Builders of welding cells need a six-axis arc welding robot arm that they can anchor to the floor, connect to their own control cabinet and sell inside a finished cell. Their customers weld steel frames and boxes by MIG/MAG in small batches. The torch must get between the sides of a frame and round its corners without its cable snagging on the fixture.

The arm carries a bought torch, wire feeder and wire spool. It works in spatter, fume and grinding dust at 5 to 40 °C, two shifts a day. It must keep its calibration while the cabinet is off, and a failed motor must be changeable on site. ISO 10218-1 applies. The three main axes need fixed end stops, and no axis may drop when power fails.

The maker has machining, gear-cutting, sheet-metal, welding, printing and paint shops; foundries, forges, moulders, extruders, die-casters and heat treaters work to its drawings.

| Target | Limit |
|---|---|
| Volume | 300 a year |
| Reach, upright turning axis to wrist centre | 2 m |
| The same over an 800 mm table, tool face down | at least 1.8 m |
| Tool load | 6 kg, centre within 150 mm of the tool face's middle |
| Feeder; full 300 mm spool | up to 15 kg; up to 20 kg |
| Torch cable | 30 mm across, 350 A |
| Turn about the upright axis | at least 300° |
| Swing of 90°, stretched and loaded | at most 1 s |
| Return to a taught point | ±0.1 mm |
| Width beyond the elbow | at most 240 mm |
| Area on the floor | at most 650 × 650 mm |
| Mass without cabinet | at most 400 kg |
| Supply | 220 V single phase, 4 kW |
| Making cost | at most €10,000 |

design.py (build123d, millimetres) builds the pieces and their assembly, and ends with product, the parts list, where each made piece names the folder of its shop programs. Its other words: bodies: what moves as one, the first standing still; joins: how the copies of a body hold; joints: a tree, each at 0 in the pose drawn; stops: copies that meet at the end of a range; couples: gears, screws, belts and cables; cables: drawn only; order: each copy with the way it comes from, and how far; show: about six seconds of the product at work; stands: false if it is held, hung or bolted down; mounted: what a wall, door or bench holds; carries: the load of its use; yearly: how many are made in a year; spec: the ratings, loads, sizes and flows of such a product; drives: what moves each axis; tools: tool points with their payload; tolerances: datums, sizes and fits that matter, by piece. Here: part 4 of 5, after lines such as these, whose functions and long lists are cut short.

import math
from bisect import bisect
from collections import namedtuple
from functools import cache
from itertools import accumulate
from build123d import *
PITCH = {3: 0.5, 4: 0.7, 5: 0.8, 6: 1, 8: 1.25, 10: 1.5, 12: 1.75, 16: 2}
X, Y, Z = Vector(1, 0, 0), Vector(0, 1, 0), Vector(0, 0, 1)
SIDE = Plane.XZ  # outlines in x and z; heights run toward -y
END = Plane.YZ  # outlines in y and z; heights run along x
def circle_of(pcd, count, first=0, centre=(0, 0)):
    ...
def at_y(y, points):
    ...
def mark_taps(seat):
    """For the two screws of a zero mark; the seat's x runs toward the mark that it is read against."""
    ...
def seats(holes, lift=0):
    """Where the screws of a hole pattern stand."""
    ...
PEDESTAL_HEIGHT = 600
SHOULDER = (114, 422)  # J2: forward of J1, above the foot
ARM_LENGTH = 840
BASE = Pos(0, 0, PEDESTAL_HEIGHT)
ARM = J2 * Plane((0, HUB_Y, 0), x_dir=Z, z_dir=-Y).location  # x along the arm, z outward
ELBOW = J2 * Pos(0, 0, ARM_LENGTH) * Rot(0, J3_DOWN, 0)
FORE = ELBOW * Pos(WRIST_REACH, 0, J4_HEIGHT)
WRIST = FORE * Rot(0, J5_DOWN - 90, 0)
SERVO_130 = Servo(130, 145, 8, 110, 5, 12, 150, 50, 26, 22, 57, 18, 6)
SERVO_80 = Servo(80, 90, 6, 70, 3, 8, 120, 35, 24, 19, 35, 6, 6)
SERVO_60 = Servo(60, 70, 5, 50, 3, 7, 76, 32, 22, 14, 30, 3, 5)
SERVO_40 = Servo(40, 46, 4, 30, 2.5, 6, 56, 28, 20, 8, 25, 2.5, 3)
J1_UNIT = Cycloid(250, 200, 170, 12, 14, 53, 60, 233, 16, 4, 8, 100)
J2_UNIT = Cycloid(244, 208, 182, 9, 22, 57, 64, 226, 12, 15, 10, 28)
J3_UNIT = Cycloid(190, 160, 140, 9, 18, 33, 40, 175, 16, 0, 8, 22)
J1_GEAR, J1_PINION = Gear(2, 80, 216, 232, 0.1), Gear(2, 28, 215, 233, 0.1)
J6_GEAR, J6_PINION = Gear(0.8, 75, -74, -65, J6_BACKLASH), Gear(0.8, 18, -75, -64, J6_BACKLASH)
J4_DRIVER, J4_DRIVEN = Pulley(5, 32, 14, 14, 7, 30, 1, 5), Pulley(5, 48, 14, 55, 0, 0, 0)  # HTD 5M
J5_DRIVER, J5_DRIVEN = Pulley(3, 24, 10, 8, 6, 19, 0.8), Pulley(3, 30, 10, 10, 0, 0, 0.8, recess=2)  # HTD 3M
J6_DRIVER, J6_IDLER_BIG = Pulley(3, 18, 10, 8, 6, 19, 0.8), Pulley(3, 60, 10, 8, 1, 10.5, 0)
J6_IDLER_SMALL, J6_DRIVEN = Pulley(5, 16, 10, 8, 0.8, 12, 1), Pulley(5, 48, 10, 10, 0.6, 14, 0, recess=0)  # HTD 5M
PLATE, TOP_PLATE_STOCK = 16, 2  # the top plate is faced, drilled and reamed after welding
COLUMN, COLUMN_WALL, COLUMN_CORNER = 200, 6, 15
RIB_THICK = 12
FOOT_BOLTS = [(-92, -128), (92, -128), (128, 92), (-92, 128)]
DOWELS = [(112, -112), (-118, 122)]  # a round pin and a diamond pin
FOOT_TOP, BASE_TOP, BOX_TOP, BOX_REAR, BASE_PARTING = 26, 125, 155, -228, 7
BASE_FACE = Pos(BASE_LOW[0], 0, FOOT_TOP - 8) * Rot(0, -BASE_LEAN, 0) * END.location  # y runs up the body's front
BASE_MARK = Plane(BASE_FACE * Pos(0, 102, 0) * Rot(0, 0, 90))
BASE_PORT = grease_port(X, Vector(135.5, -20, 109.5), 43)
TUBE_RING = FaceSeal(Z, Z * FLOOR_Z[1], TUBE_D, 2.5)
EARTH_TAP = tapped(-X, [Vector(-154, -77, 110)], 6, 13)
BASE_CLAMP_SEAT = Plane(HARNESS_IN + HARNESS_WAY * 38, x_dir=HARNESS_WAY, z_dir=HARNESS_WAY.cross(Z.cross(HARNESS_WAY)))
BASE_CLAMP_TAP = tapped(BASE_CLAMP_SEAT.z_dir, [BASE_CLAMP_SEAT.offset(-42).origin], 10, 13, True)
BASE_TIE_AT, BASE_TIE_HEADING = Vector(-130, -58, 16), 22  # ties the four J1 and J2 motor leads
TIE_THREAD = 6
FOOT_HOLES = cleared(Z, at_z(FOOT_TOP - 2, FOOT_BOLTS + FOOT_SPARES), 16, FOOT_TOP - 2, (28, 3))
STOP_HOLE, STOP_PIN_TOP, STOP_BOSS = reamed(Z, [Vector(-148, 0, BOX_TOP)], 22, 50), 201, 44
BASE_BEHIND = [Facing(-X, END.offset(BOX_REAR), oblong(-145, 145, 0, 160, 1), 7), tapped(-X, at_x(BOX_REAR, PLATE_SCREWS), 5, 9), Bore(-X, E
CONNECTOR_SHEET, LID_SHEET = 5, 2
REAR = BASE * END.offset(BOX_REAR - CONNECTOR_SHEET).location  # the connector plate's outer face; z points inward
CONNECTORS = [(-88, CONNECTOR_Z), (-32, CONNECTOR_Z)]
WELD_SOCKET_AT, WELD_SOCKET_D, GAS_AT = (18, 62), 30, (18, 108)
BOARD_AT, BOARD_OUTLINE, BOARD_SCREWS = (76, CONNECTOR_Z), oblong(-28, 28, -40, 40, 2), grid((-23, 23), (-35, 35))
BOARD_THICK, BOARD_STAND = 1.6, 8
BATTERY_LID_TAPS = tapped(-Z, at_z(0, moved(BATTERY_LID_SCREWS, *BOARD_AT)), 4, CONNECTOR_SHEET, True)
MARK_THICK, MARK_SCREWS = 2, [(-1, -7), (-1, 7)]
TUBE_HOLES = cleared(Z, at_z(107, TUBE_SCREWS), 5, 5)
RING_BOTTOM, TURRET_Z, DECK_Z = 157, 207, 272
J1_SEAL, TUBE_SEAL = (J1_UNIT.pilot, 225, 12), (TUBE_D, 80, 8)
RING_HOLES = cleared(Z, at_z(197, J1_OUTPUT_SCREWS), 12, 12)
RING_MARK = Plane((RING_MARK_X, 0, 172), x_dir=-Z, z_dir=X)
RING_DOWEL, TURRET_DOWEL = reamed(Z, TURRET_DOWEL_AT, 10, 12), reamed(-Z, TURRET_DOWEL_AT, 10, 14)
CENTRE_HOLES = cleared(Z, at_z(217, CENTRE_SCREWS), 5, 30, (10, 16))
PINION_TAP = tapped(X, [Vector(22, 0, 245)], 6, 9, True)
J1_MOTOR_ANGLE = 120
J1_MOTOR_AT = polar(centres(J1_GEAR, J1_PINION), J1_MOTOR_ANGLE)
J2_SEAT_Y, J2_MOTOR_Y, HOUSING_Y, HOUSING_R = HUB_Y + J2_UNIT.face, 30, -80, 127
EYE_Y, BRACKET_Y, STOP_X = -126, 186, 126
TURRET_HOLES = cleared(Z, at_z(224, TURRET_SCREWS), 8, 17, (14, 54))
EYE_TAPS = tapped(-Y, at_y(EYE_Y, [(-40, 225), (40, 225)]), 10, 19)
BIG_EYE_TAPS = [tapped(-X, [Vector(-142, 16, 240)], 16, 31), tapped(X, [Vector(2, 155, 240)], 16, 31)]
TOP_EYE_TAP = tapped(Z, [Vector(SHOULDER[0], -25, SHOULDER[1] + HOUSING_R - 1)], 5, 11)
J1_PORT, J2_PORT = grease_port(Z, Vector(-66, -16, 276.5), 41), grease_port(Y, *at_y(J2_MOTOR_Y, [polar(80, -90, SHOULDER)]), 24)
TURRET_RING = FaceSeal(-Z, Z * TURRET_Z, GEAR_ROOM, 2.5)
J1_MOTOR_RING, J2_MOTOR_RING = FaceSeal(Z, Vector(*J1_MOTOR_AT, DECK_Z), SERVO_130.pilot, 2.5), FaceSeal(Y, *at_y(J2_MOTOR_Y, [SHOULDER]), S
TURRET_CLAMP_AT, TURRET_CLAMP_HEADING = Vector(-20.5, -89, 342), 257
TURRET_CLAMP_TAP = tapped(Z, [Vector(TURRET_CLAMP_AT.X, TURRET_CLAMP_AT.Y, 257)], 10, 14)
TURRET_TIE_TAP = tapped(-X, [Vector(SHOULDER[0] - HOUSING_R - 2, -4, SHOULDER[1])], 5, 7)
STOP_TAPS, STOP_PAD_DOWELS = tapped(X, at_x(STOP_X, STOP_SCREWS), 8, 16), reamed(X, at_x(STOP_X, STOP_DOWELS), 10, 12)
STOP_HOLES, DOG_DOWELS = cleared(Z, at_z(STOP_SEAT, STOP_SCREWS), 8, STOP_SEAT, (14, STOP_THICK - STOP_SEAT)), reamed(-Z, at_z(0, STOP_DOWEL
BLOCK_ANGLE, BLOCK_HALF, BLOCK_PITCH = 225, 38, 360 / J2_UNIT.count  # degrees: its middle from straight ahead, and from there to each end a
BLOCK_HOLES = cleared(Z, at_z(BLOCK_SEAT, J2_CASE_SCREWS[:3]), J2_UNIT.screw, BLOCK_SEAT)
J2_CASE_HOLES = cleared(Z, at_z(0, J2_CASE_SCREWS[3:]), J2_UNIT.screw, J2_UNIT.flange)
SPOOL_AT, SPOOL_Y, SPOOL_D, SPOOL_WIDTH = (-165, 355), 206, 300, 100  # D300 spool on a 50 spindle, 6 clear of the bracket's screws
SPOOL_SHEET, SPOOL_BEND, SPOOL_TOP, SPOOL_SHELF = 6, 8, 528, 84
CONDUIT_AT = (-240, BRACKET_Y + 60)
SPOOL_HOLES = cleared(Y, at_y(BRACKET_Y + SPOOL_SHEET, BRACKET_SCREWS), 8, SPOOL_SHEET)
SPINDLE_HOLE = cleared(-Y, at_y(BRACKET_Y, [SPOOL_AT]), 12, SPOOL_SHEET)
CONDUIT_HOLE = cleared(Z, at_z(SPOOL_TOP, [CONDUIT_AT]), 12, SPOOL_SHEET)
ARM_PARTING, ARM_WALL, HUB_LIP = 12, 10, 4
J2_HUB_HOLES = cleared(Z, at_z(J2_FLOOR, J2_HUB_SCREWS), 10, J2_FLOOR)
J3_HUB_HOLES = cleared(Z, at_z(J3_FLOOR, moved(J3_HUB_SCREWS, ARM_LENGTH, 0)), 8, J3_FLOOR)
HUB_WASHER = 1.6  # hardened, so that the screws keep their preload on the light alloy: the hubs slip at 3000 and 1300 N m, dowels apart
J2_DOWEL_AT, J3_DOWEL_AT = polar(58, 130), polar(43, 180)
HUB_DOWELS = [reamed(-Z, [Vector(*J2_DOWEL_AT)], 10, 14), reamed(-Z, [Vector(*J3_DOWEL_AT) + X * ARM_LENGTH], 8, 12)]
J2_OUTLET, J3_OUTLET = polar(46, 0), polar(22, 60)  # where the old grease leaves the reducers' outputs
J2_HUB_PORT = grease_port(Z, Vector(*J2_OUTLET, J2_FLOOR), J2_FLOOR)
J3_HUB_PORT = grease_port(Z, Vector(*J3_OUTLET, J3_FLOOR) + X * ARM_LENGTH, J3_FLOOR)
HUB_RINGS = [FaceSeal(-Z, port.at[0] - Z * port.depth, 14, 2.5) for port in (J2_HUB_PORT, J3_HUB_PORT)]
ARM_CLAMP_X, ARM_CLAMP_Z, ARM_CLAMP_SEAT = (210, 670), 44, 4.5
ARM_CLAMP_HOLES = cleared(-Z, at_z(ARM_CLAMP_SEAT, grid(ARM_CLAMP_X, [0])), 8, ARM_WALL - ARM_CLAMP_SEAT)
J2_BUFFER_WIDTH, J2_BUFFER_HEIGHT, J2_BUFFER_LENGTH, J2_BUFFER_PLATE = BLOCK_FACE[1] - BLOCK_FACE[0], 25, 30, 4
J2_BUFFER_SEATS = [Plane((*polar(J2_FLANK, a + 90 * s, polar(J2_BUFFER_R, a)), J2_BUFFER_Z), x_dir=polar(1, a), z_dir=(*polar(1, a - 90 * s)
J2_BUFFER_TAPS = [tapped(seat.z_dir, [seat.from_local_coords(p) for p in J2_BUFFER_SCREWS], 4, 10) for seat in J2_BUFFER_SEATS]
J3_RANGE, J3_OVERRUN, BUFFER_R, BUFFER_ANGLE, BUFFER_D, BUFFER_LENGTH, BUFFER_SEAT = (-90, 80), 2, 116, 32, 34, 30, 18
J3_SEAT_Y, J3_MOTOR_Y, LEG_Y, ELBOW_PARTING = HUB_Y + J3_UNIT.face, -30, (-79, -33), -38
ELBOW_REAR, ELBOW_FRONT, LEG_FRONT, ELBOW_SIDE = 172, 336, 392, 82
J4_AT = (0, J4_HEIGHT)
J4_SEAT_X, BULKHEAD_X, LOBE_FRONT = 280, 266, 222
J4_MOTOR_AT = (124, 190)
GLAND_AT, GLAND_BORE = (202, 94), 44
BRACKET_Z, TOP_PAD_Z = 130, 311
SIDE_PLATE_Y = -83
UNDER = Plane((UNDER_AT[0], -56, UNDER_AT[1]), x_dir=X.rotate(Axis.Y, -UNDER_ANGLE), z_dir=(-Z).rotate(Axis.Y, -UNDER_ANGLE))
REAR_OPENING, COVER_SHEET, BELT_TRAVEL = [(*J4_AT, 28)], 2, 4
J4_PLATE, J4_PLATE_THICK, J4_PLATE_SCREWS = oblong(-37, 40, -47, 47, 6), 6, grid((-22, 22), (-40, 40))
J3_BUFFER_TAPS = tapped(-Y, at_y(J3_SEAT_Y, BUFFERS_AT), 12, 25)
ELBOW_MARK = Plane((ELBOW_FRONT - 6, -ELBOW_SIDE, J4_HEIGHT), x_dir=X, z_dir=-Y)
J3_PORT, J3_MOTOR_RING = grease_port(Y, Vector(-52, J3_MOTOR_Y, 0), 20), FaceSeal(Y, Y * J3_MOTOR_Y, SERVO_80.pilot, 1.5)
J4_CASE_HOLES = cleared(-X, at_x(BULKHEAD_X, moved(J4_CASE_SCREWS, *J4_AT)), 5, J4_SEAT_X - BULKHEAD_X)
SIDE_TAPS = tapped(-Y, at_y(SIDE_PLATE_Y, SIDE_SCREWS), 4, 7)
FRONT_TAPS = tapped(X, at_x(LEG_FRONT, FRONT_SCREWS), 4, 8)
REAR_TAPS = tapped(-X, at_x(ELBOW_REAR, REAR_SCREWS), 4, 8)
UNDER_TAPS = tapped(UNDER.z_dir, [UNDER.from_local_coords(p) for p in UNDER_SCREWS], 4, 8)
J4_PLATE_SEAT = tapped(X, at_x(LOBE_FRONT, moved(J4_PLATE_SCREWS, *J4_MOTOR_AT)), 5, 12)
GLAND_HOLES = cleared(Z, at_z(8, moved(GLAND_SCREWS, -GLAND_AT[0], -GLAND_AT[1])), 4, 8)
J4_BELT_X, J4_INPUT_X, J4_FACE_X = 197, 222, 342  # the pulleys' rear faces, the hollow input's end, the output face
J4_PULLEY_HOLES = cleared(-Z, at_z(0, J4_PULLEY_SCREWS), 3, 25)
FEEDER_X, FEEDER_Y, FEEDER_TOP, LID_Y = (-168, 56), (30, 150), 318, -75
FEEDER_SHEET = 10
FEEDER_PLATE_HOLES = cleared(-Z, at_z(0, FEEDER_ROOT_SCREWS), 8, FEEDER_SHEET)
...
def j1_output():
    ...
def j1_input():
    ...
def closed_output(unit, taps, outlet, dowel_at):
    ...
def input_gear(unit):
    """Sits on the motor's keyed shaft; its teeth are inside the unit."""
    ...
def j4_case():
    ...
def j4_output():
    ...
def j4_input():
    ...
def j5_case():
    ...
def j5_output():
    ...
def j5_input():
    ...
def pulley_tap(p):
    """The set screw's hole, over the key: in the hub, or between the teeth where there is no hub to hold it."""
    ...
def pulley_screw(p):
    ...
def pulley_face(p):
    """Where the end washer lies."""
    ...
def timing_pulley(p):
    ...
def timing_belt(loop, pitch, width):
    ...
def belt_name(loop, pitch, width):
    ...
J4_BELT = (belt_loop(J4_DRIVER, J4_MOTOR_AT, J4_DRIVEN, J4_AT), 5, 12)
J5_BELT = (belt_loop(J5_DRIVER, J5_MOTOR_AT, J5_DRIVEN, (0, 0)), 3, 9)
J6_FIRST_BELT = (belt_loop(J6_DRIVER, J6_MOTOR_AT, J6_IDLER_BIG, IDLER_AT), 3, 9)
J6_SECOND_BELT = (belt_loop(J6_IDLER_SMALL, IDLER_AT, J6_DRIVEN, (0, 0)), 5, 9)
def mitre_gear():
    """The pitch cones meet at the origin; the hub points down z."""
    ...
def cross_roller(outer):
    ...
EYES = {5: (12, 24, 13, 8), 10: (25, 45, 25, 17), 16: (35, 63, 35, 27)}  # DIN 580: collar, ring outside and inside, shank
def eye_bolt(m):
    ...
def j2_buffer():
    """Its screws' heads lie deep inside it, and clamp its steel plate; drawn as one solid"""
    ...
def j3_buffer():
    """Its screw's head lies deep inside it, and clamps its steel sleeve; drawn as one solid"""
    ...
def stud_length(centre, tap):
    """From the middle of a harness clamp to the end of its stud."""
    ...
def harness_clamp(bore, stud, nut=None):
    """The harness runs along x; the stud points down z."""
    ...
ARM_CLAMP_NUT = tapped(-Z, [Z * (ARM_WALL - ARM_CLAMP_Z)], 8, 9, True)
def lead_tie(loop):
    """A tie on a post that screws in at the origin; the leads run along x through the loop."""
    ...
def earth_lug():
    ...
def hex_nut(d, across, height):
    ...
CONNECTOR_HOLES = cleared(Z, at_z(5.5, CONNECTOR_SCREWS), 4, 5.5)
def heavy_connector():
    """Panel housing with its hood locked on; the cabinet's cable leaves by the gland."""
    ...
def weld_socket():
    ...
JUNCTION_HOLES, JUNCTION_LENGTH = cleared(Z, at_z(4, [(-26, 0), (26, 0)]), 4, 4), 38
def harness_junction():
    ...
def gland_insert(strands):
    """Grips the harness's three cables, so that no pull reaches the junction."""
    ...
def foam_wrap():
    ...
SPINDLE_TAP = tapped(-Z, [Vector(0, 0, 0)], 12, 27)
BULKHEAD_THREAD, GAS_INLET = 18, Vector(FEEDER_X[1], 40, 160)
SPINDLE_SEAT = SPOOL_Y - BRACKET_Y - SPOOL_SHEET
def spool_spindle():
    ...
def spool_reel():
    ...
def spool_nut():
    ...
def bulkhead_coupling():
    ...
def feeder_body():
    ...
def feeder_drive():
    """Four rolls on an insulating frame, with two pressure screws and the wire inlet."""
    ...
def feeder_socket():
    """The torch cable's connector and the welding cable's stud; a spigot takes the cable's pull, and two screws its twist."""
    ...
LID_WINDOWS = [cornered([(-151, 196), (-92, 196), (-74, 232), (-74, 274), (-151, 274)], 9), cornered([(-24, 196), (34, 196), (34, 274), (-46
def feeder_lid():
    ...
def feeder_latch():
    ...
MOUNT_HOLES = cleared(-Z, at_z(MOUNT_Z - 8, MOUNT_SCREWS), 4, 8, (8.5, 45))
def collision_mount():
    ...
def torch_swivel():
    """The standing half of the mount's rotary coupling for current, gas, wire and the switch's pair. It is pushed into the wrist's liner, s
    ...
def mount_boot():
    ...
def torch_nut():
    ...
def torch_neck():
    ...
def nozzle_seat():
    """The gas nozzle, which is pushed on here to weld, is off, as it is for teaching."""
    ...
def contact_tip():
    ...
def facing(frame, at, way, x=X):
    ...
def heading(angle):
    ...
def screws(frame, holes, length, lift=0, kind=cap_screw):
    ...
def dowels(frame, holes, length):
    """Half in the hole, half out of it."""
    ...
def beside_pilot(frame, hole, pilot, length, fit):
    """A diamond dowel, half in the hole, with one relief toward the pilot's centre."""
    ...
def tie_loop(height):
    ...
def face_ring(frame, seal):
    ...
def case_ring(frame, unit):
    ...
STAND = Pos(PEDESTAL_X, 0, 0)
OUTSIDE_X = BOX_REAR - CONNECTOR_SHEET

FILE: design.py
CONNECTOR_PLACES = [facing(BASE, (OUTSIDE_X, *c), -X, Y) for c in CONNECTORS]
BATTERY_LID_PLACE = REAR * Pos(*BOARD_AT, -LID_SHEET)
BOARD = BATTERY_LID_PLACE * Pos(0, 0, BOARD_STAND)
EARTH = facing(BASE, EARTH_TAP.at[0], -X, -Y)
BASE_CLAMP, TURRET_CLAMP = BASE * BASE_CLAMP_SEAT.location, facing(BASE, TURRET_CLAMP_AT, Z, heading(TURRET_CLAMP_HEADING))
BASE_TIE, TURRET_TIE = facing(BASE, BASE_TIE_AT, Z, heading(BASE_TIE_HEADING)), facing(BASE, TURRET_TIE_TAP.at[0], -X, Z)
BASE_TIE_HEIGHT, TURRET_TIE_HEIGHT = 38, 16
GREASE_PORTS = [(BASE, BASE_PORT), (BASE, J1_PORT), (BASE, J2_PORT), (ARM, J2_HUB_PORT), (ARM, J3_HUB_PORT), (ELBOW, J3_PORT)]
J1_AXIS = BASE * Pos(0, 0, BASE_TOP)
J1_MESH = Rot(0, 0, J1_MOTOR_ANGLE)
J1_PINION_TURN = J1_MOTOR_ANGLE + 180 / J1_PINION.teeth
J1_PINION_PLACE = BASE * Pos(*J1_MOTOR_AT, 0) * Rot(0, 0, J1_PINION_TURN)

J1_MOTOR = facing(BASE, (*J1_MOTOR_AT, DECK_Z), -Z, heading(J1_MOTOR_ANGLE + 180))
J1_ROTOR = facing(BASE, (*J1_MOTOR_AT, DECK_Z), -Z, heading(J1_PINION_TURN))
J2_AXIS, J2_MOTOR = (facing(BASE, *at_y(y, [SHOULDER]), -Y) for y in (J2_SEAT_Y, J2_MOTOR_Y))
SPINDLE = facing(BASE, *at_y(BRACKET_Y + SPOOL_SHEET, [SPOOL_AT]), Y)
J3_AXIS, J3_MOTOR = facing(ELBOW, Y * J3_SEAT_Y, -Y), facing(ELBOW, Y * J3_MOTOR_Y, -Y, -Z)
J4_AXIS = facing(ELBOW, (J4_SEAT_X, *J4_AT), X, Y)
J4_PLATE_PLACE = facing(ELBOW, (LOBE_FRONT, *J4_MOTOR_AT), X, Y)
J4_MOTOR = facing(ELBOW, (LOBE_FRONT + J4_PLATE_THICK, *J4_MOTOR_AT), -X, Y)
J4_DRIVER_PLACE = facing(ELBOW, (J4_BELT_X + J4_DRIVER.width, *J4_MOTOR_AT), -X, Y)
J4_PULLEY_PLACE = facing(ELBOW, (J4_BELT_X, *J4_AT), X, Y)
NECK = ELBOW * Pos(NECK_X, *J4_AT)
GLAND_PLACE = facing(ELBOW, *at_y(SIDE_PLATE_Y, [GLAND_AT]), -Y)
JUNCTION = facing(ELBOW, *at_y(LEG_Y[1], [GLAND_AT]), Y)
FEEDER_BRACKET = ELBOW * Pos(0, 0, BRACKET_Z - FEEDER_SHEET)
BRACKET_TIE, BRACKET_LOOP = facing(FEEDER_BRACKET, BRACKET_TIE_TAP.at[0], BRACKET_TIE_TAP.way, Z), [(0, 16.5, 4.5), (8, 20, 4.5)]
J5_BELT_Y, J6_FIRST_Y, J6_SECOND_Y = -82.3, 70, 81.8  # where the pulleys' teeth begin
J5_MOTOR, J6_MOTOR = facing(FORE, *at_y(J5_PAD_Y, [J5_MOTOR_AT]), -Y), facing(FORE, *at_y(J6_PAD_Y, [J6_MOTOR_AT]), Y, Z)
J6_PLATE = facing(FORE, *at_y(J6_PAD_Y + WRIST_PLATE_THICK, [J6_MOTOR_AT]), -Y)
J5_DRIVER_PLACE, J5_DRIVEN_PLACE = (facing(FORE, *at_y(J5_BELT_Y, [p]), -Y) for p in (J5_MOTOR_AT, (0, 0)))
J6_DRIVER_PLACE = facing(FORE, *at_y(J6_FIRST_Y, [J6_MOTOR_AT]), Y, Z)
IDLER, IDLER_BIG, IDLER_SMALL = (facing(FORE, *at_y(y, [IDLER_AT]), Y) for y in (J6_PAD_Y, J6_FIRST_Y, J6_SECOND_Y))
J5_AXIS, J5_OUTPUT = facing(FORE, Y * -TIP_Y, Y), facing(WRIST, Y * -TIP_Y, Y)
FORK_LEFT, EAR_LEFT = facing(FORE, (0, 0, 0), Y), facing(WRIST, (0, 0, 0), Y)
MITRE_SHAFT_PLACE = facing(WRIST, (0, 0, 0), Y, -Z)
J6_DRIVEN_PLACE = MITRE_SHAFT_PLACE * Pos(0, 0, J6_SECOND_Y)
PINION = WRIST * Pos(0, PINION_Y, 0)
J6_PINION_PLACE = PINION * Rot(0, 0, 90 + 180 / J6_PINION.teeth)
MITRE_DOWN, MITRE_ACROSS = J6_PINION_PLACE, facing(PINION, (0, 0, 0), -Y, -Z)
J6_MESH = WRIST * Rot(0, 0, 90)
SET_PULLEYS = [(J4_DRIVER_PLACE, J4_DRIVER), (J5_DRIVER_PLACE, J5_DRIVER), (J6_DRIVER_PLACE, J6_DRIVER), (IDLER_BIG, J6_IDLER_BIG), (IDLER_SMALL, J6_IDLER_SMALL)]
PULLEY_ENDS = [J5_DRIVEN_PLACE * pulley_face(J5_DRIVEN), J6_DRIVEN_PLACE * pulley_face(J6_DRIVEN)]
DOG = BASE * END.offset(STOP_X).location
BLOCK_PLACE = J2_AXIS * Pos(0, 0, J2_UNIT.flange) * Rot(0, 0, BLOCK_ANGLE)
MARKS = [(BASE, BASE_MARK), (BASE, RING_MARK), (ELBOW, ELBOW_MARK), (NECK, NECK_MARK), (FORE, FORK_MARK), (WRIST, WRIST_MARK), (WRIST, PLATE_MARK), (J6_MESH, ADAPTER_MARK)]  # pairs for J1, J4, J5 and J6
STRANDS = circle_of(21, 3, 150)  # the harness's three cables, in the gland
COVERS = {s: FORE * Pos(0, s * FOREARM_Y, 0) for s in (-1, 1)}
IDLER_PLACES = [facing(IDLER, Z * end - way * FLANGE_698[1], way) for end, way in zip(IDLER_ENDS, (Z, -Z))]
MITRE_PLACES, PINION_PLACES = ([frame * Pos(0, 0, z) for z in heights] for frame, heights in ((EAR_LEFT, MITRE_BEARINGS), (PINION, PINION_BEARINGS)))

if __name__ == "__main__":
    rib, mark, motor_plate, mitre, connector = make_rib(), make_zero_mark(), make_wrist_motor_plate(), mitre_gear(), heavy_connector()
    eye, big_eye, block_buffer, buffer, arm_clamp = eye_bolt(10), eye_bolt(16), j2_buffer(), j3_buffer(), harness_clamp(50, ARM_CLAMP_Z - ARM_WALL, ARM_CLAMP_NUT)
    big, small = ([part(servo) for part in (servo_stator, servo_rotor, servo_brake, servo_encoder)] for servo in (SERVO_130, SERVO_40))
    assembly = Compound(children=[
        STAND * make_floor_plate(),  # Floor plate-1
        STAND * Pos(0, 0, PLATE) * make_column(),  # Column-1
        *[STAND * Rot(0, 0, a) * facing(Pos(), (COLUMN / 2, RIB_THICK / 2, PLATE), -Y) * rib for a in (0, 90, 180, 270)],  # Rib
        STAND * Pos(0, 0, PEDESTAL_HEIGHT - PLATE) * make_top_plate(),  # Top plate-1
        BASE * Pos(*DOWELS[0], -15) * dowel(8, 40),  # Foot dowel-1
        facing(BASE, (*DOWELS[1], -15), Z, Vector(DOWELS[0]) - Vector(DOWELS[1])) * diamond_pin(8, 40, 16),  # Diamond pin-1
        BASE * make_base(),  # Base-1
        *screws(BASE, FOOT_HOLES, 40)[:len(FOOT_BOLTS)],  # Foot bolt
        BASE * Rot(0, 0, -90) * BASE_FACE * Pos(0, 58, 0) * make_name_plate(),  # Name plate-1
        *[frame * seat.location * mark for frame, seat in MARKS],  # Zero mark
        *[s for frame, seat in MARKS for s in screws(frame, mark_taps(seat), 6, MARK_THICK, button_screw)],  # Mark screw
        REAR * make_connector_plate(),  # Connector plate-1
        *screws(BASE, BASE_BEHIND[1], 12, CONNECTOR_SHEET),  # Connector plate screw
        *[place * connector for place in CONNECTOR_PLACES],  # Cabinet connector
        *[s for place in CONNECTOR_PLACES for s in screws(place, CONNECTOR_HOLES, 10)],  # Connector screw
        facing(BASE, (OUTSIDE_X, *WELD_SOCKET_AT), -X, Y) * weld_socket(),  # Welding socket-1
        REAR * Pos(*WELD_SOCKET_AT, CONNECTOR_SHEET) * hex_nut(WELD_SOCKET_D, 36, 6),  # Socket nut-1
        facing(BASE, (OUTSIDE_X, *GAS_AT), -X, Y) * bulkhead_coupling(),  # Gas coupling-1
        *[place * hex_nut(12, 18, 10.8) for place in (REAR * Pos(*GAS_AT, CONNECTOR_SHEET), facing(BASE, (*CONDUIT_AT, SPOOL_TOP - SPOOL_SHEET), -Z))],  # Bulkhead nut
        EARTH * earth_lug(),  # Earth lug-1
        EARTH * Pos(0, 0, 1) * sleeve(6.4, 11, 0.7),  # Toothed washer-1
        *screws(BASE, EARTH_TAP, 12, 1.7),  # Earth screw
        BASE_TIE * lead_tie(tie_loop(BASE_TIE_HEIGHT)),  # Base lead tie-1
        TURRET_TIE * lead_tie(tie_loop(TURRET_TIE_HEIGHT)),  # Turret lead tie-1
        BASE_CLAMP * harness_clamp(33, stud_length(BASE_CLAMP_SEAT.origin, BASE_CLAMP_TAP)),  # Base clamp-1
        BATTERY_LID_PLACE * make_battery_lid(),  # Battery lid-1
        *screws(REAR, BATTERY_LID_TAPS, 6, LID_SHEET),  # Battery lid screw
        *[BATTERY_LID_PLACE * Pos(*p, 0) * sleeve(3, 4.2, BOARD_STAND) for p in BOARD_SCREWS],  # Standoff
        BOARD * make_battery_board(),  # Battery board-1
        *[BOARD * Pos(*p, BOARD_THICK) * cap_screw(3, 6) for p in BOARD_SCREWS],  # Board screw
        BASE * Pos(STOP_HOLE.at[0].X, 0, 0) * make_stop_pin(),  # Stop pin-1
        BASE * seats(STOP_HOLE)[0] * sleeve(STOP_HOLE.d - 0.5, 28, 44),  # J1 buffer-1
        face_ring(BASE, TUBE_RING),  # Tube ring-1
        BASE * make_cable_tube(),  # Cable tube-1
        *screws(BASE, TUBE_HOLES, 12),  # Cable tube screw
        J1_AXIS * cycloid_case(J1_UNIT),  # J1 reducer case-1
        J1_AXIS * j1_output(),  # J1 reducer output-1
        J1_AXIS * J1_MESH * j1_input(),  # J1 reducer input-1
        case_ring(J1_AXIS, J1_UNIT),  # J1 ring seal-1
        *screws(J1_AXIS, unit_holes(J1_UNIT), 30),  # J1 case screw
        BASE * make_j1_ring(),  # J1 ring-1
        BASE * Pos(0, 0, 170 - J1_SEAL[2]) * oil_seal(*J1_SEAL),  # J1 oil seal-1
        *screws(BASE, RING_HOLES, 30),  # J1 output screw
        BASE * J1_MESH * make_j1_centre_gear(),  # J1 centre gear-1
        *screws(BASE * J1_MESH, CENTRE_HOLES, 40),  # Centre gear screw
        BASE * make_turret(),  # Turret-1
        *dowels(BASE, RING_DOWEL, 24),  # Turret dowel
        BASE * make_tube_liner(),  # Tube liner-1
        facing(BASE, Z * 244, -Z) * oil_seal(*TUBE_SEAL),  # Tube oil seal-1
        face_ring(BASE, TURRET_RING),  # Turret ring-1
        *[face_ring(BASE, seal) for seal in (J1_MOTOR_RING, J2_MOTOR_RING)],  # Main servo ring
        TURRET_CLAMP * harness_clamp(50, stud_length(TURRET_CLAMP_AT, TURRET_CLAMP_TAP)),  # Turret clamp-1
        *screws(BASE, TURRET_HOLES, 30),  # Turret screw
        *[facing(BASE, p, -Y) * eye for p in EYE_TAPS.at],  # Eye bolt
        *[facing(BASE, tap.at[0], tap.way, Y) * big_eye for tap in BIG_EYE_TAPS],  # Large eye bolt
        facing(BASE, TOP_EYE_TAP.at[0], Z, Y) * eye_bolt(5),  # Small eye bolt-1
        *dowels(BASE, STOP_PAD_DOWELS, 24),  # Dog dowel
        DOG * make_stop_dog(),  # Stop dog-1
        *screws(DOG, STOP_HOLES, 30),  # Stop dog screw
        *[place * big[0] for place in (J1_MOTOR, J2_MOTOR)],  # Main servo stator
        *[place * big[1] for place in (J1_ROTOR, J2_MOTOR)],  # Main servo rotor
        *[place * big[2] for place in (J1_MOTOR, J2_MOTOR)],  # Main servo brake
        *[place * big[3] for place in (J1_MOTOR, J2_MOTOR)],  # Main servo encoder
        *[s for place in (J1_MOTOR, J2_MOTOR) for s in screws(place, servo_holes(SERVO_130), 25)],  # Main servo screw
        J1_PINION_PLACE * make_j1_pinion(),  # J1 pinion-1
        J1_PINION_PLACE * seats(PINION_TAP, -0.5)[0] * set_screw(6, 8),  # Pinion set screw-1
        J2_AXIS * cycloid_case(J2_UNIT),  # J2 reducer case-1
        ARM * Pos(0, 0, -J2_UNIT.face) * closed_output(J2_UNIT, J2_OUTPUT_TAPS, J2_OUTLET, J2_DOWEL_AT),  # J2 reducer output-1
        J2_MOTOR * input_gear(J2_UNIT),  # J2 reducer input-1
        case_ring(J2_AXIS, J2_UNIT),  # J2 ring seal-1
        *screws(BLOCK_PLACE, J2_CASE_HOLES, 40),  # J2 case screw
        BLOCK_PLACE * make_stop_block(),  # Stop block-1
        *screws(BLOCK_PLACE, BLOCK_HOLES, 65),  # Stop block screw
        *[s for place, servo in ((J2_MOTOR, SERVO_130), (J3_MOTOR, SERVO_80)) for s in screws(place, servo_end_tap(servo), 20, 8)],  # Input gear screw
        *[frame * seats(port, -1)[0] * set_screw(10, 10) for frame, port in GREASE_PORTS],  # Grease plug
        BASE * make_spool_bracket(),  # Spool bracket-1
        *screws(BASE, SPOOL_HOLES, 16),  # Spool bracket screw
        SPINDLE * spool_spindle(),  # Spool spindle-1
        *screws(BASE, SPINDLE_HOLE, 30),  # Spindle screw
        SPINDLE * Pos(0, 0, SPINDLE_SEAT) * spool_reel(),  # Spool reel-1
        SPINDLE * Pos(0, 0, SPINDLE_SEAT + 6) * sleeve(200, 272, SPOOL_WIDTH - 12),  # Spool wire-1
        SPINDLE * Pos(0, 0, SPINDLE_SEAT + SPOOL_WIDTH) * spool_nut(),  # Spool nut-1
        BASE * Pos(CONDUIT_HOLE.at[0]) * bulkhead_coupling(),  # Conduit fitting-1
        ARM * make_lower_arm(),  # Lower arm-1
        *[face_ring(ARM, seal) for seal in HUB_RINGS],  # Hub ring
        *[ARM * seat.location * block_buffer for seat in J2_BUFFER_SEATS],  # J2 buffer
        *[s for taps in J2_BUFFER_TAPS for s in screws(ARM, taps, 12, J2_BUFFER_PLATE)],  # J2 buffer screw
        ARM * foam_wrap(),  # Foam wrap-1
        beside_pilot(ARM, HUB_DOWELS[0], Vector(), 24, "r6"),  # J2 hub dowel-1
        beside_pilot(ARM, HUB_DOWELS[1], X * ARM_LENGTH, 20, "r6"),  # J3 hub dowel-1
        *[ARM * seat * sleeve(10.5, 18, HUB_WASHER) for seat in seats(J2_HUB_HOLES)],  # J2 hub washer
        *[ARM * seat * sleeve(8.4, 15, HUB_WASHER) for seat in seats(J3_HUB_HOLES)],  # J3 hub washer
        *screws(ARM, J2_HUB_HOLES, 50, HUB_WASHER),  # J2 hub screw
        *screws(ARM, J3_HUB_HOLES, 40, HUB_WASHER),  # J3 hub screw
        *[ARM * Pos(x, 0, ARM_CLAMP_Z) * arm_clamp for x in ARM_CLAMP_X],  # Arm clamp
        *screws(ARM, ARM_CLAMP_HOLES, 12, kind=button_screw),  # Arm clamp screw
        ELBOW * make_elbow_housing(),  # Elbow housing-1
        J3_AXIS * cycloid_case(J3_UNIT),  # J3 reducer case-1
        ARM * Pos(ARM_LENGTH, 0, -J3_UNIT.face) * closed_output(J3_UNIT, J3_OUTPUT_TAPS, J3_OUTLET, J3_DOWEL_AT),  # J3 reducer output-1
        J3_MOTOR * input_gear(J3_UNIT),  # J3 reducer input-1
        case_ring(J3_AXIS, J3_UNIT),  # J3 ring seal-1
        *screws(J3_AXIS, unit_holes(J3_UNIT), 35),  # J3 case screw
        face_ring(ELBOW, J3_MOTOR_RING),  # J3 servo ring-1
        J3_MOTOR * servo_stator(SERVO_80),  # J3 servo stator-1
        J3_MOTOR * servo_rotor(SERVO_80),  # J3 servo rotor-1
        J3_MOTOR * servo_brake(SERVO_80),  # J3 servo brake-1
        J3_MOTOR * servo_encoder(SERVO_80),  # J3 servo encoder-1
        *screws(J3_MOTOR, servo_holes(SERVO_80), 20),  # J3 servo screw
        *[ELBOW * seat * buffer for seat in seats(J3_BUFFER_TAPS)],  # J3 buffer
        *screws(ELBOW, J3_BUFFER_TAPS, 40, BUFFER_SEAT),  # J3 buffer screw
        GLAND_PLACE * make_gland_flange(),  # Gland flange-1
        GLAND_PLACE * Pos(0, 0, -38) * gland_insert(STRANDS),  # Gland insert-1
        *screws(GLAND_PLACE, GLAND_HOLES, 16),  # Gland screw
        JUNCTION * harness_junction(),  # Harness junction-1
        *screws(JUNCTION, JUNCTION_HOLES, 12),  # Junction screw
        ELBOW * SIDE.offset(-SIDE_PLATE_Y).location * make_side_plate(),  # Side plate-1
        *screws(ELBOW, SIDE_TAPS, 8, COVER_SHEET),  # Side plate screw
        ELBOW * END.offset(LEG_FRONT).location * make_front_plate(),  # Front plate-1
        *screws(ELBOW, FRONT_TAPS, 8, COVER_SHEET),  # Front plate screw
        ELBOW * UNDER.location * make_under_plate(),  # Under plate-1
        *screws(ELBOW, UNDER_TAPS, 8, COVER_SHEET),  # Under plate screw
        ELBOW * END.offset(ELBOW_REAR - COVER_SHEET).location * make_belt_cover(),  # Belt cover-1
        *screws(ELBOW, REAR_TAPS, 8, COVER_SHEET),  # Belt cover screw
        J4_AXIS * j4_case(),  # J4 reducer case-1
        J4_AXIS * j4_output(),  # J4 reducer output-1
        J4_AXIS * j4_input(),  # J4 reducer input-1
        *screws(ELBOW, J4_CASE_HOLES, 25),  # J4 case screw
        J4_PULLEY_PLACE * make_j4_pulley(),  # J4 pulley-1
        *screws(J4_PULLEY_PLACE, J4_PULLEY_HOLES, 30),  # J4 pulley screw
        J4_PLATE_PLACE * make_j4_motor_plate(),  # J4 motor plate-1
        *screws(ELBOW, J4_PLATE_SEAT, 16, J4_PLATE_THICK),  # J4 plate screw
        J4_MOTOR * servo_stator(SERVO_60),  # J4 servo stator-1
        J4_MOTOR * servo_rotor(SERVO_60),  # J4 servo rotor-1
        J4_MOTOR * servo_brake(SERVO_60),  # J4 servo brake-1
        J4_MOTOR * servo_encoder(SERVO_60),  # J4 servo encoder-1
        *screws(J4_MOTOR, servo_holes(SERVO_60), 12),  # J4 servo screw
        J4_DRIVER_PLACE * timing_pulley(J4_DRIVER),  # J4 motor pulley-1
        ELBOW * END.offset(J4_BELT_X + 1).location * timing_belt(*J4_BELT),  # J4 belt-1
        FEEDER_BRACKET * make_feeder_bracket(),  # Feeder bracket-1
        *screws(FEEDER_BRACKET, FEEDER_PLATE_HOLES, 25),  # Feeder bracket screw
        BRACKET_TIE * lead_tie(BRACKET_LOOP),  # Elbow lead tie-1
        ELBOW * feeder_body(),  # Feeder body-1
        ELBOW * feeder_drive(),  # Feeder drive-1
        *screws(ELBOW, DRIVE_HOLES, 20),  # Feeder drive screw
        ELBOW * feeder_socket(),  # Feeder socket-1
        *screws(ELBOW, SOCKET_HOLES, 20),  # Socket screw
        ELBOW * feeder_lid(),  # Feeder lid-1
        ELBOW * SIDE.offset(-LID_Y - 2).location * plate(LID_WINDOWS[0], 2),  # Rear window-1
        ELBOW * SIDE.offset(-LID_Y - 2).location * plate(LID_WINDOWS[1], 2),  # Front window-1
        ELBOW * SIDE.offset(-LID_Y).location * feeder_latch(),  # Feeder latch-1
        *screws(FEEDER_BRACKET, FEEDER_FOOT_HOLES, 20),  # Feeder screw
        facing(ELBOW, (J4_FACE_X, *J4_AT), X, Y) * make_guide_tube(),  # Guide tube-1
        NECK * make_neck(),  # Neck-1
        *screws(NECK, NECK_HOLES, 25),  # Neck screw
        beside_pilot(NECK, NECK_DOWELS[0], X * NECK_RECESS, 16, "f7"),  # Neck dowel-1
        beside_pilot(FORE, ROOT_DOWEL, X * ROOT_FACE_X, 16, "f7"),  # Neck dowel-2
        FORE * make_forearm(),  # Forearm-1
        *screws(FORE, ROOT_HOLES, 35),  # Forearm screw
        *[FORE * seats(tap, -1)[0] * set_screw(8, 10) for tap in FORK_CLAMP_TAPS],  # Fork plug

        *[place * small[0] for place in (J5_MOTOR, J6_MOTOR)],  # Wrist servo stator
        *[place * small[1] for place in (J5_MOTOR, J6_MOTOR)],  # Wrist servo rotor
        *[place * small[2] for place in (J5_MOTOR, J6_MOTOR)],  # Wrist servo brake
        *[place * small[3] for place in (J5_MOTOR * Rot(0, 0, 180), J6_MOTOR * Rot(0, 0, 90))],  # Wrist servo encoder
        *[s for place in (J5_MOTOR, J6_MOTOR) for s in screws(place, servo_holes(SERVO_40), 10)],  # Wrist servo screw
        *[place * motor_plate for place in (J5_MOTOR, J6_PLATE)],  # Wrist motor plate
        *[s for side in (-1, 1) for s in screws(FORE, motor_plate_taps(side), 12, WRIST_PLATE_THICK)],  # Motor plate screw
        J5_DRIVER_PLACE * timing_pulley(J5_DRIVER),  # J5 motor pulley-1
        J5_DRIVEN_PLACE * timing_pulley(J5_DRIVEN),  # J5 pulley-1
        FORE * SIDE.offset(0.5 - J5_BELT_Y).location * timing_belt(*J5_BELT),  # J5 belt-1
        J5_AXIS * j5_case(),  # J5 reducer case-1
        J5_OUTPUT * j5_output(),  # J5 reducer output-1
        J5_AXIS * j5_input(),  # J5 reducer input-1
        *screws(J5_AXIS, J5_CASE_HOLES, 16),  # J5 case screw
        J6_DRIVER_PLACE * timing_pulley(J6_DRIVER),  # J6 motor pulley-1
        IDLER * make_idler_seat(),  # Idler seat-1
        *screws(FORE, IDLER_TAPS, 12, IDLER_FLANGE),  # Idler seat screw
        IDLER * make_idler_shaft(),  # Idler shaft-1
        IDLER * parallel_key(*IDLER_KEY),  # Idler key-1
        IDLER_BIG * timing_pulley(J6_IDLER_BIG),  # Large idler pulley-1
        IDLER_SMALL * timing_pulley(J6_IDLER_SMALL),  # Small idler pulley-1
        J6_DRIVEN_PLACE * timing_pulley(J6_DRIVEN),  # J6 pulley-1
        FORE * SIDE.offset(-J6_FIRST_Y - 9.5).location * timing_belt(*J6_FIRST_BELT),  # J6 first belt-1
        FORE * SIDE.offset(-J6_SECOND_Y - 9.5).location * timing_belt(*J6_SECOND_BELT),  # J6 second belt-1
        *[place * pulley_screw(p) for place, p in SET_PULLEYS],  # Pulley set screw
        *[place * sleeve(4.3, 12, 1) for place in PULLEY_ENDS],  # Pulley washer
        *[place * Pos(0, 0, 1) * button_screw(4, 10) for place in PULLEY_ENDS],  # Pulley end screw
        *[place * outer_ring(*BEARING_698, FLANGE_698) for place in IDLER_PLACES],  # Shaft bearing outer
        *[place * inner_ring(*BEARING_698) for place in IDLER_PLACES],  # Shaft bearing inner
        *[place * outer_ring(*BEARING_6000) for place in MITRE_PLACES],  # Mitre bearing outer
        *[place * inner_ring(*BEARING_6000) for place in MITRE_PLACES],  # Mitre bearing inner
        *[place * outer_ring(*BEARING_608) for place in PINION_PLACES],  # Pinion bearing outer
        *[place * inner_ring(*BEARING_608) for place in PINION_PLACES],  # Pinion bearing inner
        FORK_LEFT * make_bearing_cap(),  # Bearing cap-1
        *screws(FORK_LEFT, CAP_HOLES, 12),  # Bearing cap screw
        FORK_LEFT * Pos(0, 0, FORK_BEARING_Y) * outer_ring(*BEARING_6806),  # Fork bearing outer-1
        FORK_LEFT * Pos(0, 0, FORK_BEARING_Y) * inner_ring(*BEARING_6806),  # Fork bearing inner-1
        COVERS[-1] * make_right_cover(),  # Right cover-1
        COVERS[1] * make_left_cover(),  # Left cover-1
        *[s for side, place in COVERS.items() for s in screws(place, cover_features(side)[1][0], 12)],  # Cover screw
        WRIST * make_wrist_body(),  # Wrist body-1
        *screws(WRIST, EAR_HOLES, 16),  # J5 output screw
        EAR_LEFT * make_trunnion(),  # Trunnion-1
        EAR_LEFT * Pos(0, 0, WRIST_Y) * make_mitre_shim(),  # Mitre shim-1
        *screws(EAR_LEFT, TRUNNION_HOLES, 10),  # Trunnion screw
        MITRE_SHAFT_PLACE * make_mitre_shaft(),  # Mitre shaft-1
        EAR_LEFT * make_mitre_spacer(),  # Mitre spacer-1
        MITRE_SHAFT_PLACE * parallel_key(*MITRE_KEY),  # Mitre key-1
        *[place * mitre for place in (MITRE_ACROSS, MITRE_DOWN)],  # Mitre gear
        *[facing(place, (-8, 0, -MITRE_PIN), X, Y) * dowel(3, 16) for place in (MITRE_ACROSS, MITRE_DOWN)],  # Mitre pin
        J6_PINION_PLACE * make_j6_pinion(),  # J6 pinion-1
        PINION * make_pinion_spacer(),  # Pinion spacer-1
        PINION * make_pinion_sleeve(),  # Pinion sleeve-1
        WRIST * Pos(SLEEVE_AT + Z * (SLEEVE_FOOT - SHIM)) * sleeve(19, 25.9, SHIM),  # Sleeve shim-1
        facing(WRIST, SLEEVE_AT + Vector(SLEEVE_GROUND + 10, 0, SLEEVE_LOCK_Z), X, Y) * set_screw(5, 10),  # Sleeve lock screw-1
        *[WRIST * seats(port, -0.5)[0] * set_screw(6, 6) for port in WRIST_PORTS],  # Wrist grease plug
        WRIST * Pos(SLEEVE_AT + Z * 15) * sleeve(0, SLEEVE_D, 5),  # Sealing cap-1
        WRIST * make_wrist_liner(),  # Wrist liner-1
        J6_MESH * make_j6_gear(),  # J6 gear-1
        *screws(J6_MESH, J6_GEAR_HOLES, 20),  # J6 gear screw
        WRIST * Pos(0, 0, CROSS_ROLLER_Z) * cross_roller(True),  # Flange bearing outer-1
        WRIST * Pos(0, 0, CROSS_ROLLER_Z) * cross_roller(False),  # Flange bearing inner-1
        WRIST * make_wrist_plate(),  # Wrist plate-1
        WRIST * Pos(0, 0, WRIST_PLATE_Z + 1) * oil_seal(*J6_SEAL),  # J6 oil seal-1
        WRIST * Pos(0, 0, LINER_SEAL_Z - LINER_SEAL[2]) * oil_seal(*LINER_SEAL),  # Liner oil seal-1
        face_ring(WRIST, WRIST_RING),  # Wrist ring-1
        *screws(WRIST, WRIST_PLATE_HOLES, 16),  # Wrist plate screw
        J6_MESH * make_tool_flange(),  # Tool flange-1
        J6_MESH * make_torch_adapter(),  # Torch adapter-1
        *[beside_pilot(J6_MESH, hole, Z * hole.at[0].Z, 10, "f7") for hole in LOWER_PIN_HOLES],  # Torch pin
        *screws(J6_MESH, ADAPTER_HOLES, 20),  # Adapter screw
        J6_MESH * collision_mount(),  # Collision mount-1
        WRIST * torch_swivel(),  # Torch swivel-1
        *screws(J6_MESH, MOUNT_HOLES, 16),  # Mount screw
        WRIST * mount_boot(),  # Mount boot-1
        WRIST * Pos(0, 0, -175) * sleeve(88, 90, 8),  # Boot clamp-1
        WRIST * torch_nut(),  # Torch nut-1
        WRIST * torch_neck(),  # Torch neck-1
        WRIST * TORCH_END * nozzle_seat(),  # Nozzle seat-1
        WRIST * TORCH_END * contact_tip(),  # Contact tip-1
    ])


# ================================================================ The product
GREY, BLACK, GREEN, MOTOR_GREY = "#b3b7c0 paint", "#26272a paint", "#b4e019 paint", "#4a4d55 paint"
IRON, DUCTILE, CAST_ALUMINIUM, ALUMINIUM, MILD, C45, GEAR_STEEL = "cast iron", "ductile iron", "aluminium A356", "aluminium 6061-T6", "mild steel S235", "steel C45", "case-hardening steel 16MnCr5"
ACETAL, S355 = "acetal (POM)", "structural steel S355"
MADE = {
    "Floor plate": (MILD, BLACK), "Column": (MILD, BLACK), "Rib": (MILD, BLACK), "Top plate": (MILD, BLACK),
    "Base": (IRON, BLACK), "Name plate": ("aluminium 5052-H32", "aluminium"), "Zero mark": ("copper", "copper"), "Connector plate": (MILD, BLACK), "Battery board": ("FR4", "green plastic"),
    "Cable tube": (C45, "steel"), "J1 ring": (C45, "blackened steel"), "J1 centre gear": (GEAR_STEEL, "steel"), "J1 pinion": (GEAR_STEEL, "steel"),
    "Turret": (DUCTILE, GREY), "Stop dog": (S355, "blackened steel"), "Spool bracket": (MILD, BLACK), "Lower arm": (CAST_ALUMINIUM, GREY),
    "Elbow housing": (CAST_ALUMINIUM, GREY), "Gland flange": (ACETAL, "black plastic"), "Side plate": (MILD, BLACK), "Front plate": (MILD, BLACK), "Under plate": (MILD, MOTOR_GREY), "Belt cover": (MILD, BLACK),
    "J4 pulley": (ALUMINIUM, "aluminium"), "J4 motor plate": (MILD, "zinc steel"), "Feeder bracket": (MILD, BLACK), "Guide tube": (ACETAL, "black plastic"),
    "Neck": (CAST_ALUMINIUM, GREY), "Forearm": (CAST_ALUMINIUM, GREY), "Right cover": (CAST_ALUMINIUM, GREEN), "Left cover": (CAST_ALUMINIUM, GREEN),
    "Wrist motor plate": (MILD, "zinc steel"), "Idler seat": (ALUMINIUM, "aluminium"), "Idler shaft": (C45, "steel"), "Bearing cap": (C45, "blackened steel"),
    "Wrist body": (CAST_ALUMINIUM, GREY), "Trunnion": (C45, "steel"), "Mitre shaft": (C45, "steel"), "J6 pinion": (GEAR_STEEL, "steel"), "Pinion spacer": (C45, "steel"), "J6 gear": (GEAR_STEEL, "steel"),
    "Wrist plate": (ALUMINIUM, BLACK), "Tool flange": (C45, "blackened steel"), "Torch adapter": (ALUMINIUM, BLACK), "Wrist liner": (ALUMINIUM, "dark grey aluminium"), "Battery lid": (MILD, BLACK),
    "Stop pin": ("alloy steel 42CrMo4", "blackened steel"), "Tube liner": (ACETAL, "black plastic"), "Pinion sleeve": (C45, "steel"), "Mitre spacer": (C45, "steel"), "Mitre shim": ("stainless steel 304", "stainless steel"),
    "Stop block": (C45, GREY),
}
SCREWS = {  # count, size; class 12.9, all set in medium thread locker
    "Foot bolt": (4, "M16x40"), "Connector plate screw": (6, "M5x12"), "Connector screw": (8, "M4x10"), "Board screw": (4, "M3x6"), "Battery lid screw": (4, "M4x6"), "Earth screw": (1, "M6x12"), "Cable tube screw": (4, "M5x12"),
    "J1 case screw": (16, "M8x30"), "J1 output screw": (9, "M12x30"), "Centre gear screw": (6, "M5x40"), "Turret screw": (9, "M8x30"), "Stop dog screw": (4, "M8x30"), "Main servo screw": (8, "M8x25"),
    "J2 case screw": (9, "M10x40"), "Stop block screw": (3, "M10x65"), "J2 buffer screw": (4, "M4x12"), "Input gear screw": (2, "M6x20"), "Spool bracket screw": (4, "M8x16"), "Spindle screw": (1, "M12x30"), "J2 hub screw": (12, "M10x50"), "J3 hub screw": (9, "M8x40"),
    "J3 case screw": (16, "M8x35"), "J3 servo screw": (4, "M6x20"), "J3 buffer screw": (2, "M12x40"), "Gland screw": (2, "M4x16"), "Junction screw": (2, "M4x12"),
    "Side plate screw": (4, "M4x8"), "Front plate screw": (3, "M4x8"), "Under plate screw": (4, "M4x8"), "Belt cover screw": (7, "M4x8"),
    "J4 case screw": (12, "M5x25"), "J4 pulley screw": (6, "M3x30"), "J4 plate screw": (4, "M5x16"), "J4 servo screw": (4, "M5x12"), "Feeder bracket screw": (4, "M8x25"), "Feeder screw": (4, "M8x20"), "Feeder drive screw": (3, "M5x20"),
    "Neck screw": (8, "M6x25"), "Forearm screw": (4, "M8x35"), "Wrist servo screw": (4, "M4x10"), "Motor plate screw": (6, "M4x12"), "J5 case screw": (8, "M3x16"), "Idler seat screw": (2, "M4x12"),
    "Bearing cap screw": (4, "M3x12"), "Cover screw": (16, "M4x12"), "J5 output screw": (6, "M4x16"), "Trunnion screw": (4, "M3x10"), "J6 gear screw": (6, "M3x20"), "Wrist plate screw": (12, "M4x16"),
    "Adapter screw": (6, "M4x20"), "Mount screw": (8, "M4x16"), "Socket screw": (2, "M6x20"),
}
BUTTON_SCREWS = {"Mark screw": (2 * len(MARKS), "M3x6"), "Pulley end screw": (2, "M4x10"), "Arm clamp screw": (2, "M8x12")}
PINS = {"Mitre pin": (2, "3x16"), "Foot dowel": (1, "8x40"), "Turret dowel": (1, "10x24"), "Dog dowel": (2, "10x24")}
DIAMOND_DOWELS = {"J2 hub dowel": (1, (10, 24, "r6", 12)), "J3 hub dowel": (1, (8, 20, "r6", 6)), "Neck dowel": (2, (6, 16, "f7", 3)), "Torch pin": (2, (4, 10, "f7", 0.8))}  # count; diameter, length, shank, grams
COUNTS = {
    **{name: count for name, (count, _) in (SCREWS | BUTTON_SCREWS | PINS | DIAMOND_DOWELS).items()},
    **{f"{size} servo {part}": 2 for size in ("Main", "Wrist") for part in ("stator", "rotor", "brake", "encoder")},
    **{f"{name} bearing {ring}": count for name, count in (("Shaft", 2), ("Mitre", 2), ("Pinion", 3)) for ring in ("outer", "inner")},
    "Bulkhead nut": 2, "Main servo ring": 2, "Hub ring": 2, "J2 hub washer": 12, "J3 hub washer": 9, "Pulley washer": 2, "J2 buffer": 2, "J3 buffer": 2, "Arm clamp": 2, "Wrist grease plug": 2, "Fork plug": 2,
    "Rib": 4, "Zero mark": len(MARKS), "Cabinet connector": 2, "Standoff": 4, "Eye bolt": 2, "Large eye bolt": 2, "Grease plug": 6, "Wrist motor plate": 2, "Pulley set screw": len(SET_PULLEYS), "Mitre gear": 2,
}
BLACK_SCREWS = ("Foot bolt", "Cover screw")


def bought(name, material, finish, grams, *threads):
    return {"bought": name, "material": material, "finish": finish, "grams": grams, **({"threads": list(threads)} if threads else {})}


def servo_pieces(title, name, servo, grams, finish):
    shaft = threads_of(servo_end_tap(servo)) if servo.square > 60 else []
    shares = (("stator", 0.58, "steel", finish, []), ("rotor", 0.24, "steel", "steel", shaft), ("brake", 0.14, "steel", finish, []), ("encoder", 0.04, "aluminium", finish, []))
    return {f"{title} {part}": bought(f"AC servo motor {name}, 24 V brake, absolute encoder, shaft seal", material, look, round(grams * share), *taps) for part, share, material, look, taps in shares}


def reducer_pieces(axis, name, grams, finish, case=(), output=(), drive=()):
    return {f"{axis} reducer {part}": bought(name, "steel", look, weight, *threads_of(*taps)) for part, weight, look, taps in zip(("case", "output", "input"), grams, (finish, "steel", "steel"), (case, output, drive))}


def pulley_piece(p, grams):
    return bought(f"timing pulley HTD {p.pitch}M, {p.teeth} teeth, bore {p.bore}, keyway {p.key}", "aluminium 7075-T6", "aluminium", grams, *(threads_of(pulley_tap(p)) if p.recess is None else []))


MOUNT = "hollow collision sensor for robot torch, sprung, insulated, with 24 V switch and endless rotary coupling 350 A"
FEEDER, TORCH, SPOOL = "robot wire feeder with gear motor 24 V 80 W, gas valve 24 V and lid", "robot MIG torch 350 A, air cooled, swan neck", "spool D300 of welding wire 1.0, 15 kg"
PIECES = {
    **{name: {"folder": name.lower().replace(" ", "_"), "material": material, "finish": finish} for name, (material, finish) in MADE.items()},
    **{name: {"bought": f"ISO4762 {size}", "finish": "blackened steel" if name in BLACK_SCREWS else "zinc steel"} for name, (_, size) in SCREWS.items()},
    **{name: {"bought": f"ISO7380 {size}", "finish": "zinc steel"} for name, (_, size) in BUTTON_SCREWS.items()},
    **{name: {"bought": f"ISO2338 {size}"} for name, (_, size) in PINS.items()},
    **{name: bought(f"ground diamond locating pin {d} x {length}, shank {fit}, head e9", "steel", "steel", grams) for name, (_, (d, length, fit, grams)) in DIAMOND_DOWELS.items()},
    "Pinion set screw": {"bought": "ISO4026 M6x8"}, "Pulley set screw": {"bought": "ISO4026 M4x4"}, "Sleeve lock screw": {"bought": "ISO4026 M5x10"}, "Fork plug": {"bought": "ISO4026 M8x10"},
    "Grease plug": {"bought": "ISO4026 M10x10"}, "Wrist grease plug": {"bought": "ISO4026 M6x6"},  # set in thread sealant; each grease room has an inlet and an outlet
    "Bulkhead nut": {"bought": "ISO4032 M12"}, "Diamond pin": bought("ground diamond locating pin 8 f7 x 40", "steel", "steel", 12),
    "Idler key": bought("parallel key DIN 6885 A 3 x 3 x 20", "steel", "steel", 1.4), "Mitre key": bought("parallel key DIN 6885 A 3 x 3 x 8", "steel", "steel", 0.5),
    "J2 hub washer": bought("hardened washer ISO 7092 10, 300 HV", "steel", "zinc steel", 2.1), "J3 hub washer": bought("hardened washer ISO 7092 8, 300 HV", "steel", "zinc steel", 1.5),
    "Pulley washer": bought("large washer ISO 7093 4", "steel", "zinc steel", 0.8), "Sleeve shim": bought("shim ring DIN 988 19 x 26 x 0.5", "steel", "steel", 1),
    "Standoff": {"bought": f"STANDOFF M3x{BOARD_STAND}"},
    **{f"{name} bearing {ring}": {"bought": f"BEARING {number}"} for name, number in (("Mitre", 6000), ("Pinion", 608)) for ring in ("outer", "inner")},  # the pinion's are open, the others sealed
    **{f"Shaft bearing {ring}": bought("sealed flanged ball bearing F698, 8 x 19 x 6, flange 22", "steel", "steel", grams) for ring, grams in (("outer", 6), ("inner", 2.5))},
    **{f"Fork bearing {ring}": bought("sealed ball bearing 6806, 30 x 42 x 7", "steel", "steel", grams) for ring, grams in (("outer", 16), ("inner", 10))},
    **{f"Flange bearing {ring}": bought("crossed roller bearing CRBH 5013", "steel", "steel", grams) for ring, grams in (("outer", 170), ("inner", 120))},
    **servo_pieces("Main servo", "130 flange 220 V 1.8 kW 11.5 N m, to 4500 rpm", SERVO_130, 11500, MOTOR_GREY),
    **servo_pieces("J3 servo", "80 flange 220 V 1.2 kW 4 N m, to 5000 rpm", SERVO_80, 4400, BLACK),
    **servo_pieces("J4 servo", "60 flange 220 V 400 W 1.27 N m, to 6000 rpm", SERVO_60, 1700, BLACK),
    **servo_pieces("Wrist servo", "40 flange 220 V 150 W 0.48 N m, to 6000 rpm", SERVO_40, 800, BLACK),
    **reducer_pieces("J1", "hollow cycloidal reducer 100C, 36.75:1, 980 N m", (5100, 10600, 710), "blackened steel", output=[J1_OUTPUT_TAPS], drive=[J1_INPUT_TAPS]),
    **reducer_pieces("J2", "sealed cycloidal reducer 110E, 105:1, 1078 N m", (4800, 12000, 450), "blackened steel", output=[J2_OUTPUT_TAPS]),
    **reducer_pieces("J3", "sealed cycloidal reducer 40E, 121:1, 412 N m", (2050, 6000, 200), "blackened steel", output=[J3_OUTPUT_TAPS]),
    **reducer_pieces("J4", "sealed large-bore strain wave reducer size 32, flat type, bore 55, 50:1, 43 N m", (1800, 1150, 900), "steel", [J4_CASE_TAPS], [J4_OUTPUT_TAPS], [J4_INPUT_TAPS]),
    **reducer_pieces("J5", "sealed strain wave reducer size 20, 50:1, 25 N m, input shaft", (460, 620, 300), "steel", output=[J5_OUTPUT_TAPS], drive=[J5_END_TAP]),
    **{f"{axis} ring seal": bought(f"O-ring {unit.pilot - 5} x 3", "rubber NBR", "black rubber", 5) for axis, unit in (("J1", J1_UNIT), ("J2", J2_UNIT), ("J3", J3_UNIT))},
    **{f"{name} ring": bought(f"O-ring {seal.bore} x {seal.cord}", "rubber NBR", "black rubber", grams) for name, seal, grams in (
        ("Tube", TUBE_RING, 1), ("Turret", TURRET_RING, 3), ("Main servo", J1_MOTOR_RING, 2), ("Hub", HUB_RINGS[0], 0.3), ("J3 servo", J3_MOTOR_RING, 0.5), ("Wrist", WRIST_RING, 0.6))},
    **{f"{name} oil seal": bought("rotary shaft seal {} x {} x {}".format(*size), "rubber NBR", "black rubber", grams) for name, size, grams in (("J1", J1_SEAL, 110), ("Tube", TUBE_SEAL, 18), ("J6", J6_SEAL, 16), ("Liner", LINER_SEAL, 3))},
    "Sealing cap": bought("end cap 26 x 5", "rubber NBR", "light grey rubber", 4),
    "J4 motor pulley": pulley_piece(J4_DRIVER, 80), "J5 motor pulley": pulley_piece(J5_DRIVER, 13), "J5 pulley": pulley_piece(J5_DRIVEN, 16), "J6 motor pulley": pulley_piece(J6_DRIVER, 8),
    "Large idler pulley": pulley_piece(J6_IDLER_BIG, 65), "Small idler pulley": pulley_piece(J6_IDLER_SMALL, 14), "J6 pulley": pulley_piece(J6_DRIVEN, 115),
    **{name: bought(belt_name(*belt), "rubber CR", "black rubber", 18) for name, belt in (("J4 belt", J4_BELT), ("J5 belt", J5_BELT), ("J6 first belt", J6_FIRST_BELT), ("J6 second belt", J6_SECOND_BELT))},
    "Mitre gear": bought("hardened and lapped mitre gear, module 1.25, 18 teeth, bore 8, with pin hole", "steel", "blackened steel", 16),
    **{name: bought(f"lifting eye bolt DIN 580 M{m}", "steel", "zinc steel", grams, thread(True, m, PITCH[m], (0, 0, 0), Z * -EYES[m][3])) for name, m, grams in (("Eye bolt", 10, 110), ("Large eye bolt", 16, 280))},
    "Small eye bolt": bought("eye bolt M5", "steel", "zinc steel", 14, thread(True, 5, 0.8, (0, 0, 0), (0, 0, -8))),
    "J1 buffer": bought("polyurethane sleeve 22 x 28 x 44", "TPU", "black rubber", 13),
    "J2 buffer": bought(f"polyurethane block buffer {J2_BUFFER_WIDTH} x {J2_BUFFER_HEIGHT} x {J2_BUFFER_LENGTH}, 95 Shore A, on a steel plate", "TPU", "dark grey rubber", 42),
    "J3 buffer": bought(f"polyurethane buffer {BUFFER_D} x {BUFFER_LENGTH} on a steel sleeve", "TPU", "dark grey rubber", 50),
    "Arm clamp": bought("rubber-lined pipe clamp 50 with an M8 nut", "steel", "blackened steel", 80, *threads_of(ARM_CLAMP_NUT)),  # closed on the harness, drawn in with it, then screwed from outside
    "Gland insert": bought("slit sealing insert 40 for three cables of 12", "rubber NBR", "black rubber", 23),
    **{f"{name} clamp": bought(f"rubber-lined pipe clamp {bore} on an M10 stud", "steel", "blackened steel", 95, thread(True, 10, 1.5, Z * -(stud := stud_length(*clamp)), Z * (16 - stud)))
       for name, bore, *clamp in (("Base", 33, BASE_CLAMP_SEAT.origin, BASE_CLAMP_TAP), ("Turret", 50, TURRET_CLAMP_AT, TURRET_CLAMP_TAP))},  # the two screws that close each are its own
    **{f"{name} lead tie": bought("cable tie on an M5 screw-in post", "PA6", "black plastic", 3, thread(True, 5, 0.8, (0, 0, 0), Z * -TIE_THREAD)) for name in ("Base", "Turret", "Elbow")},  # the post goes in by hand, and the tie is threaded through it afterwards; drawn as one
    "Toothed washer": bought("toothed lock washer DIN 6797 A6", "steel", "zinc steel", 0.3),
    "Earth lug": bought("right-angle crimp ring terminal M6, 2.5 mm2", "copper", "tin", 2),
    "Cabinet connector": bought("heavy-duty connector 16B, 250 V, 6 poles of 40 A and 36 of 10 A, keyed, with hood", "aluminium", "light grey paint", 520),
    "Welding socket": bought("insulated welding panel socket 35-50, 400 A", "PA6-GF30", "black plastic", 120, thread(True, WELD_SOCKET_D, 1.5, (0, 0, 0), (0, 0, -14))),
    "Socket nut": bought("lock nut M30 x 1.5", "PA6-GF30", "black plastic", 4, thread(False, WELD_SOCKET_D, 1.5, (0, 0, 0), (0, 0, 6))),
    "Harness junction": bought("round connector M40, keyed, power and signal, 250 V 30 A", "zinc", "nickel", 260),
    "Foam wrap": bought("protective PE foam wrap, in windings", "foam", "white foam", 95),
    "Spool spindle": bought("spool spindle 50 with friction brake", "PA6", "black plastic", 380, *threads_of(SPINDLE_TAP), thread(True, 50, 3, (0, 0, SPINDLE_SEAT + SPOOL_WIDTH + 16), (0, 0, SPINDLE_SEAT + SPOOL_WIDTH - 6))),
    "Spool nut": bought("spool retaining nut 50", "PA6", "black plastic", 35, thread(False, 50, 3, (0, 0, 0), (0, 0, 16))),
    "Spool reel": bought(SPOOL, "PS", "black plastic", 750), "Spool wire": bought(SPOOL, "steel", "copper", 15000),
    "Conduit fitting": bought("insulating bulkhead coupling for wire conduit, M12", "PA6-GF30", "black plastic", 22, thread(True, 12, 1.75, (0, 0, 0), Z * -BULKHEAD_THREAD)),
    "Gas coupling": bought("bulkhead quick coupling for shielding gas, hose 6, M12", "brass", "brass", 110, thread(True, 12, 1.75, (0, 0, 0), Z * -BULKHEAD_THREAD)),
    "Feeder body": bought(FEEDER, "steel", BLACK, 4600, *threads_of(FEEDER_TAPS, DRIVE_TAPS)), "Feeder drive": bought("four-roll wire drive on an insulating frame, rolls 36", "PA6-GF30", "steel", 1100, *threads_of(SOCKET_TAPS)),
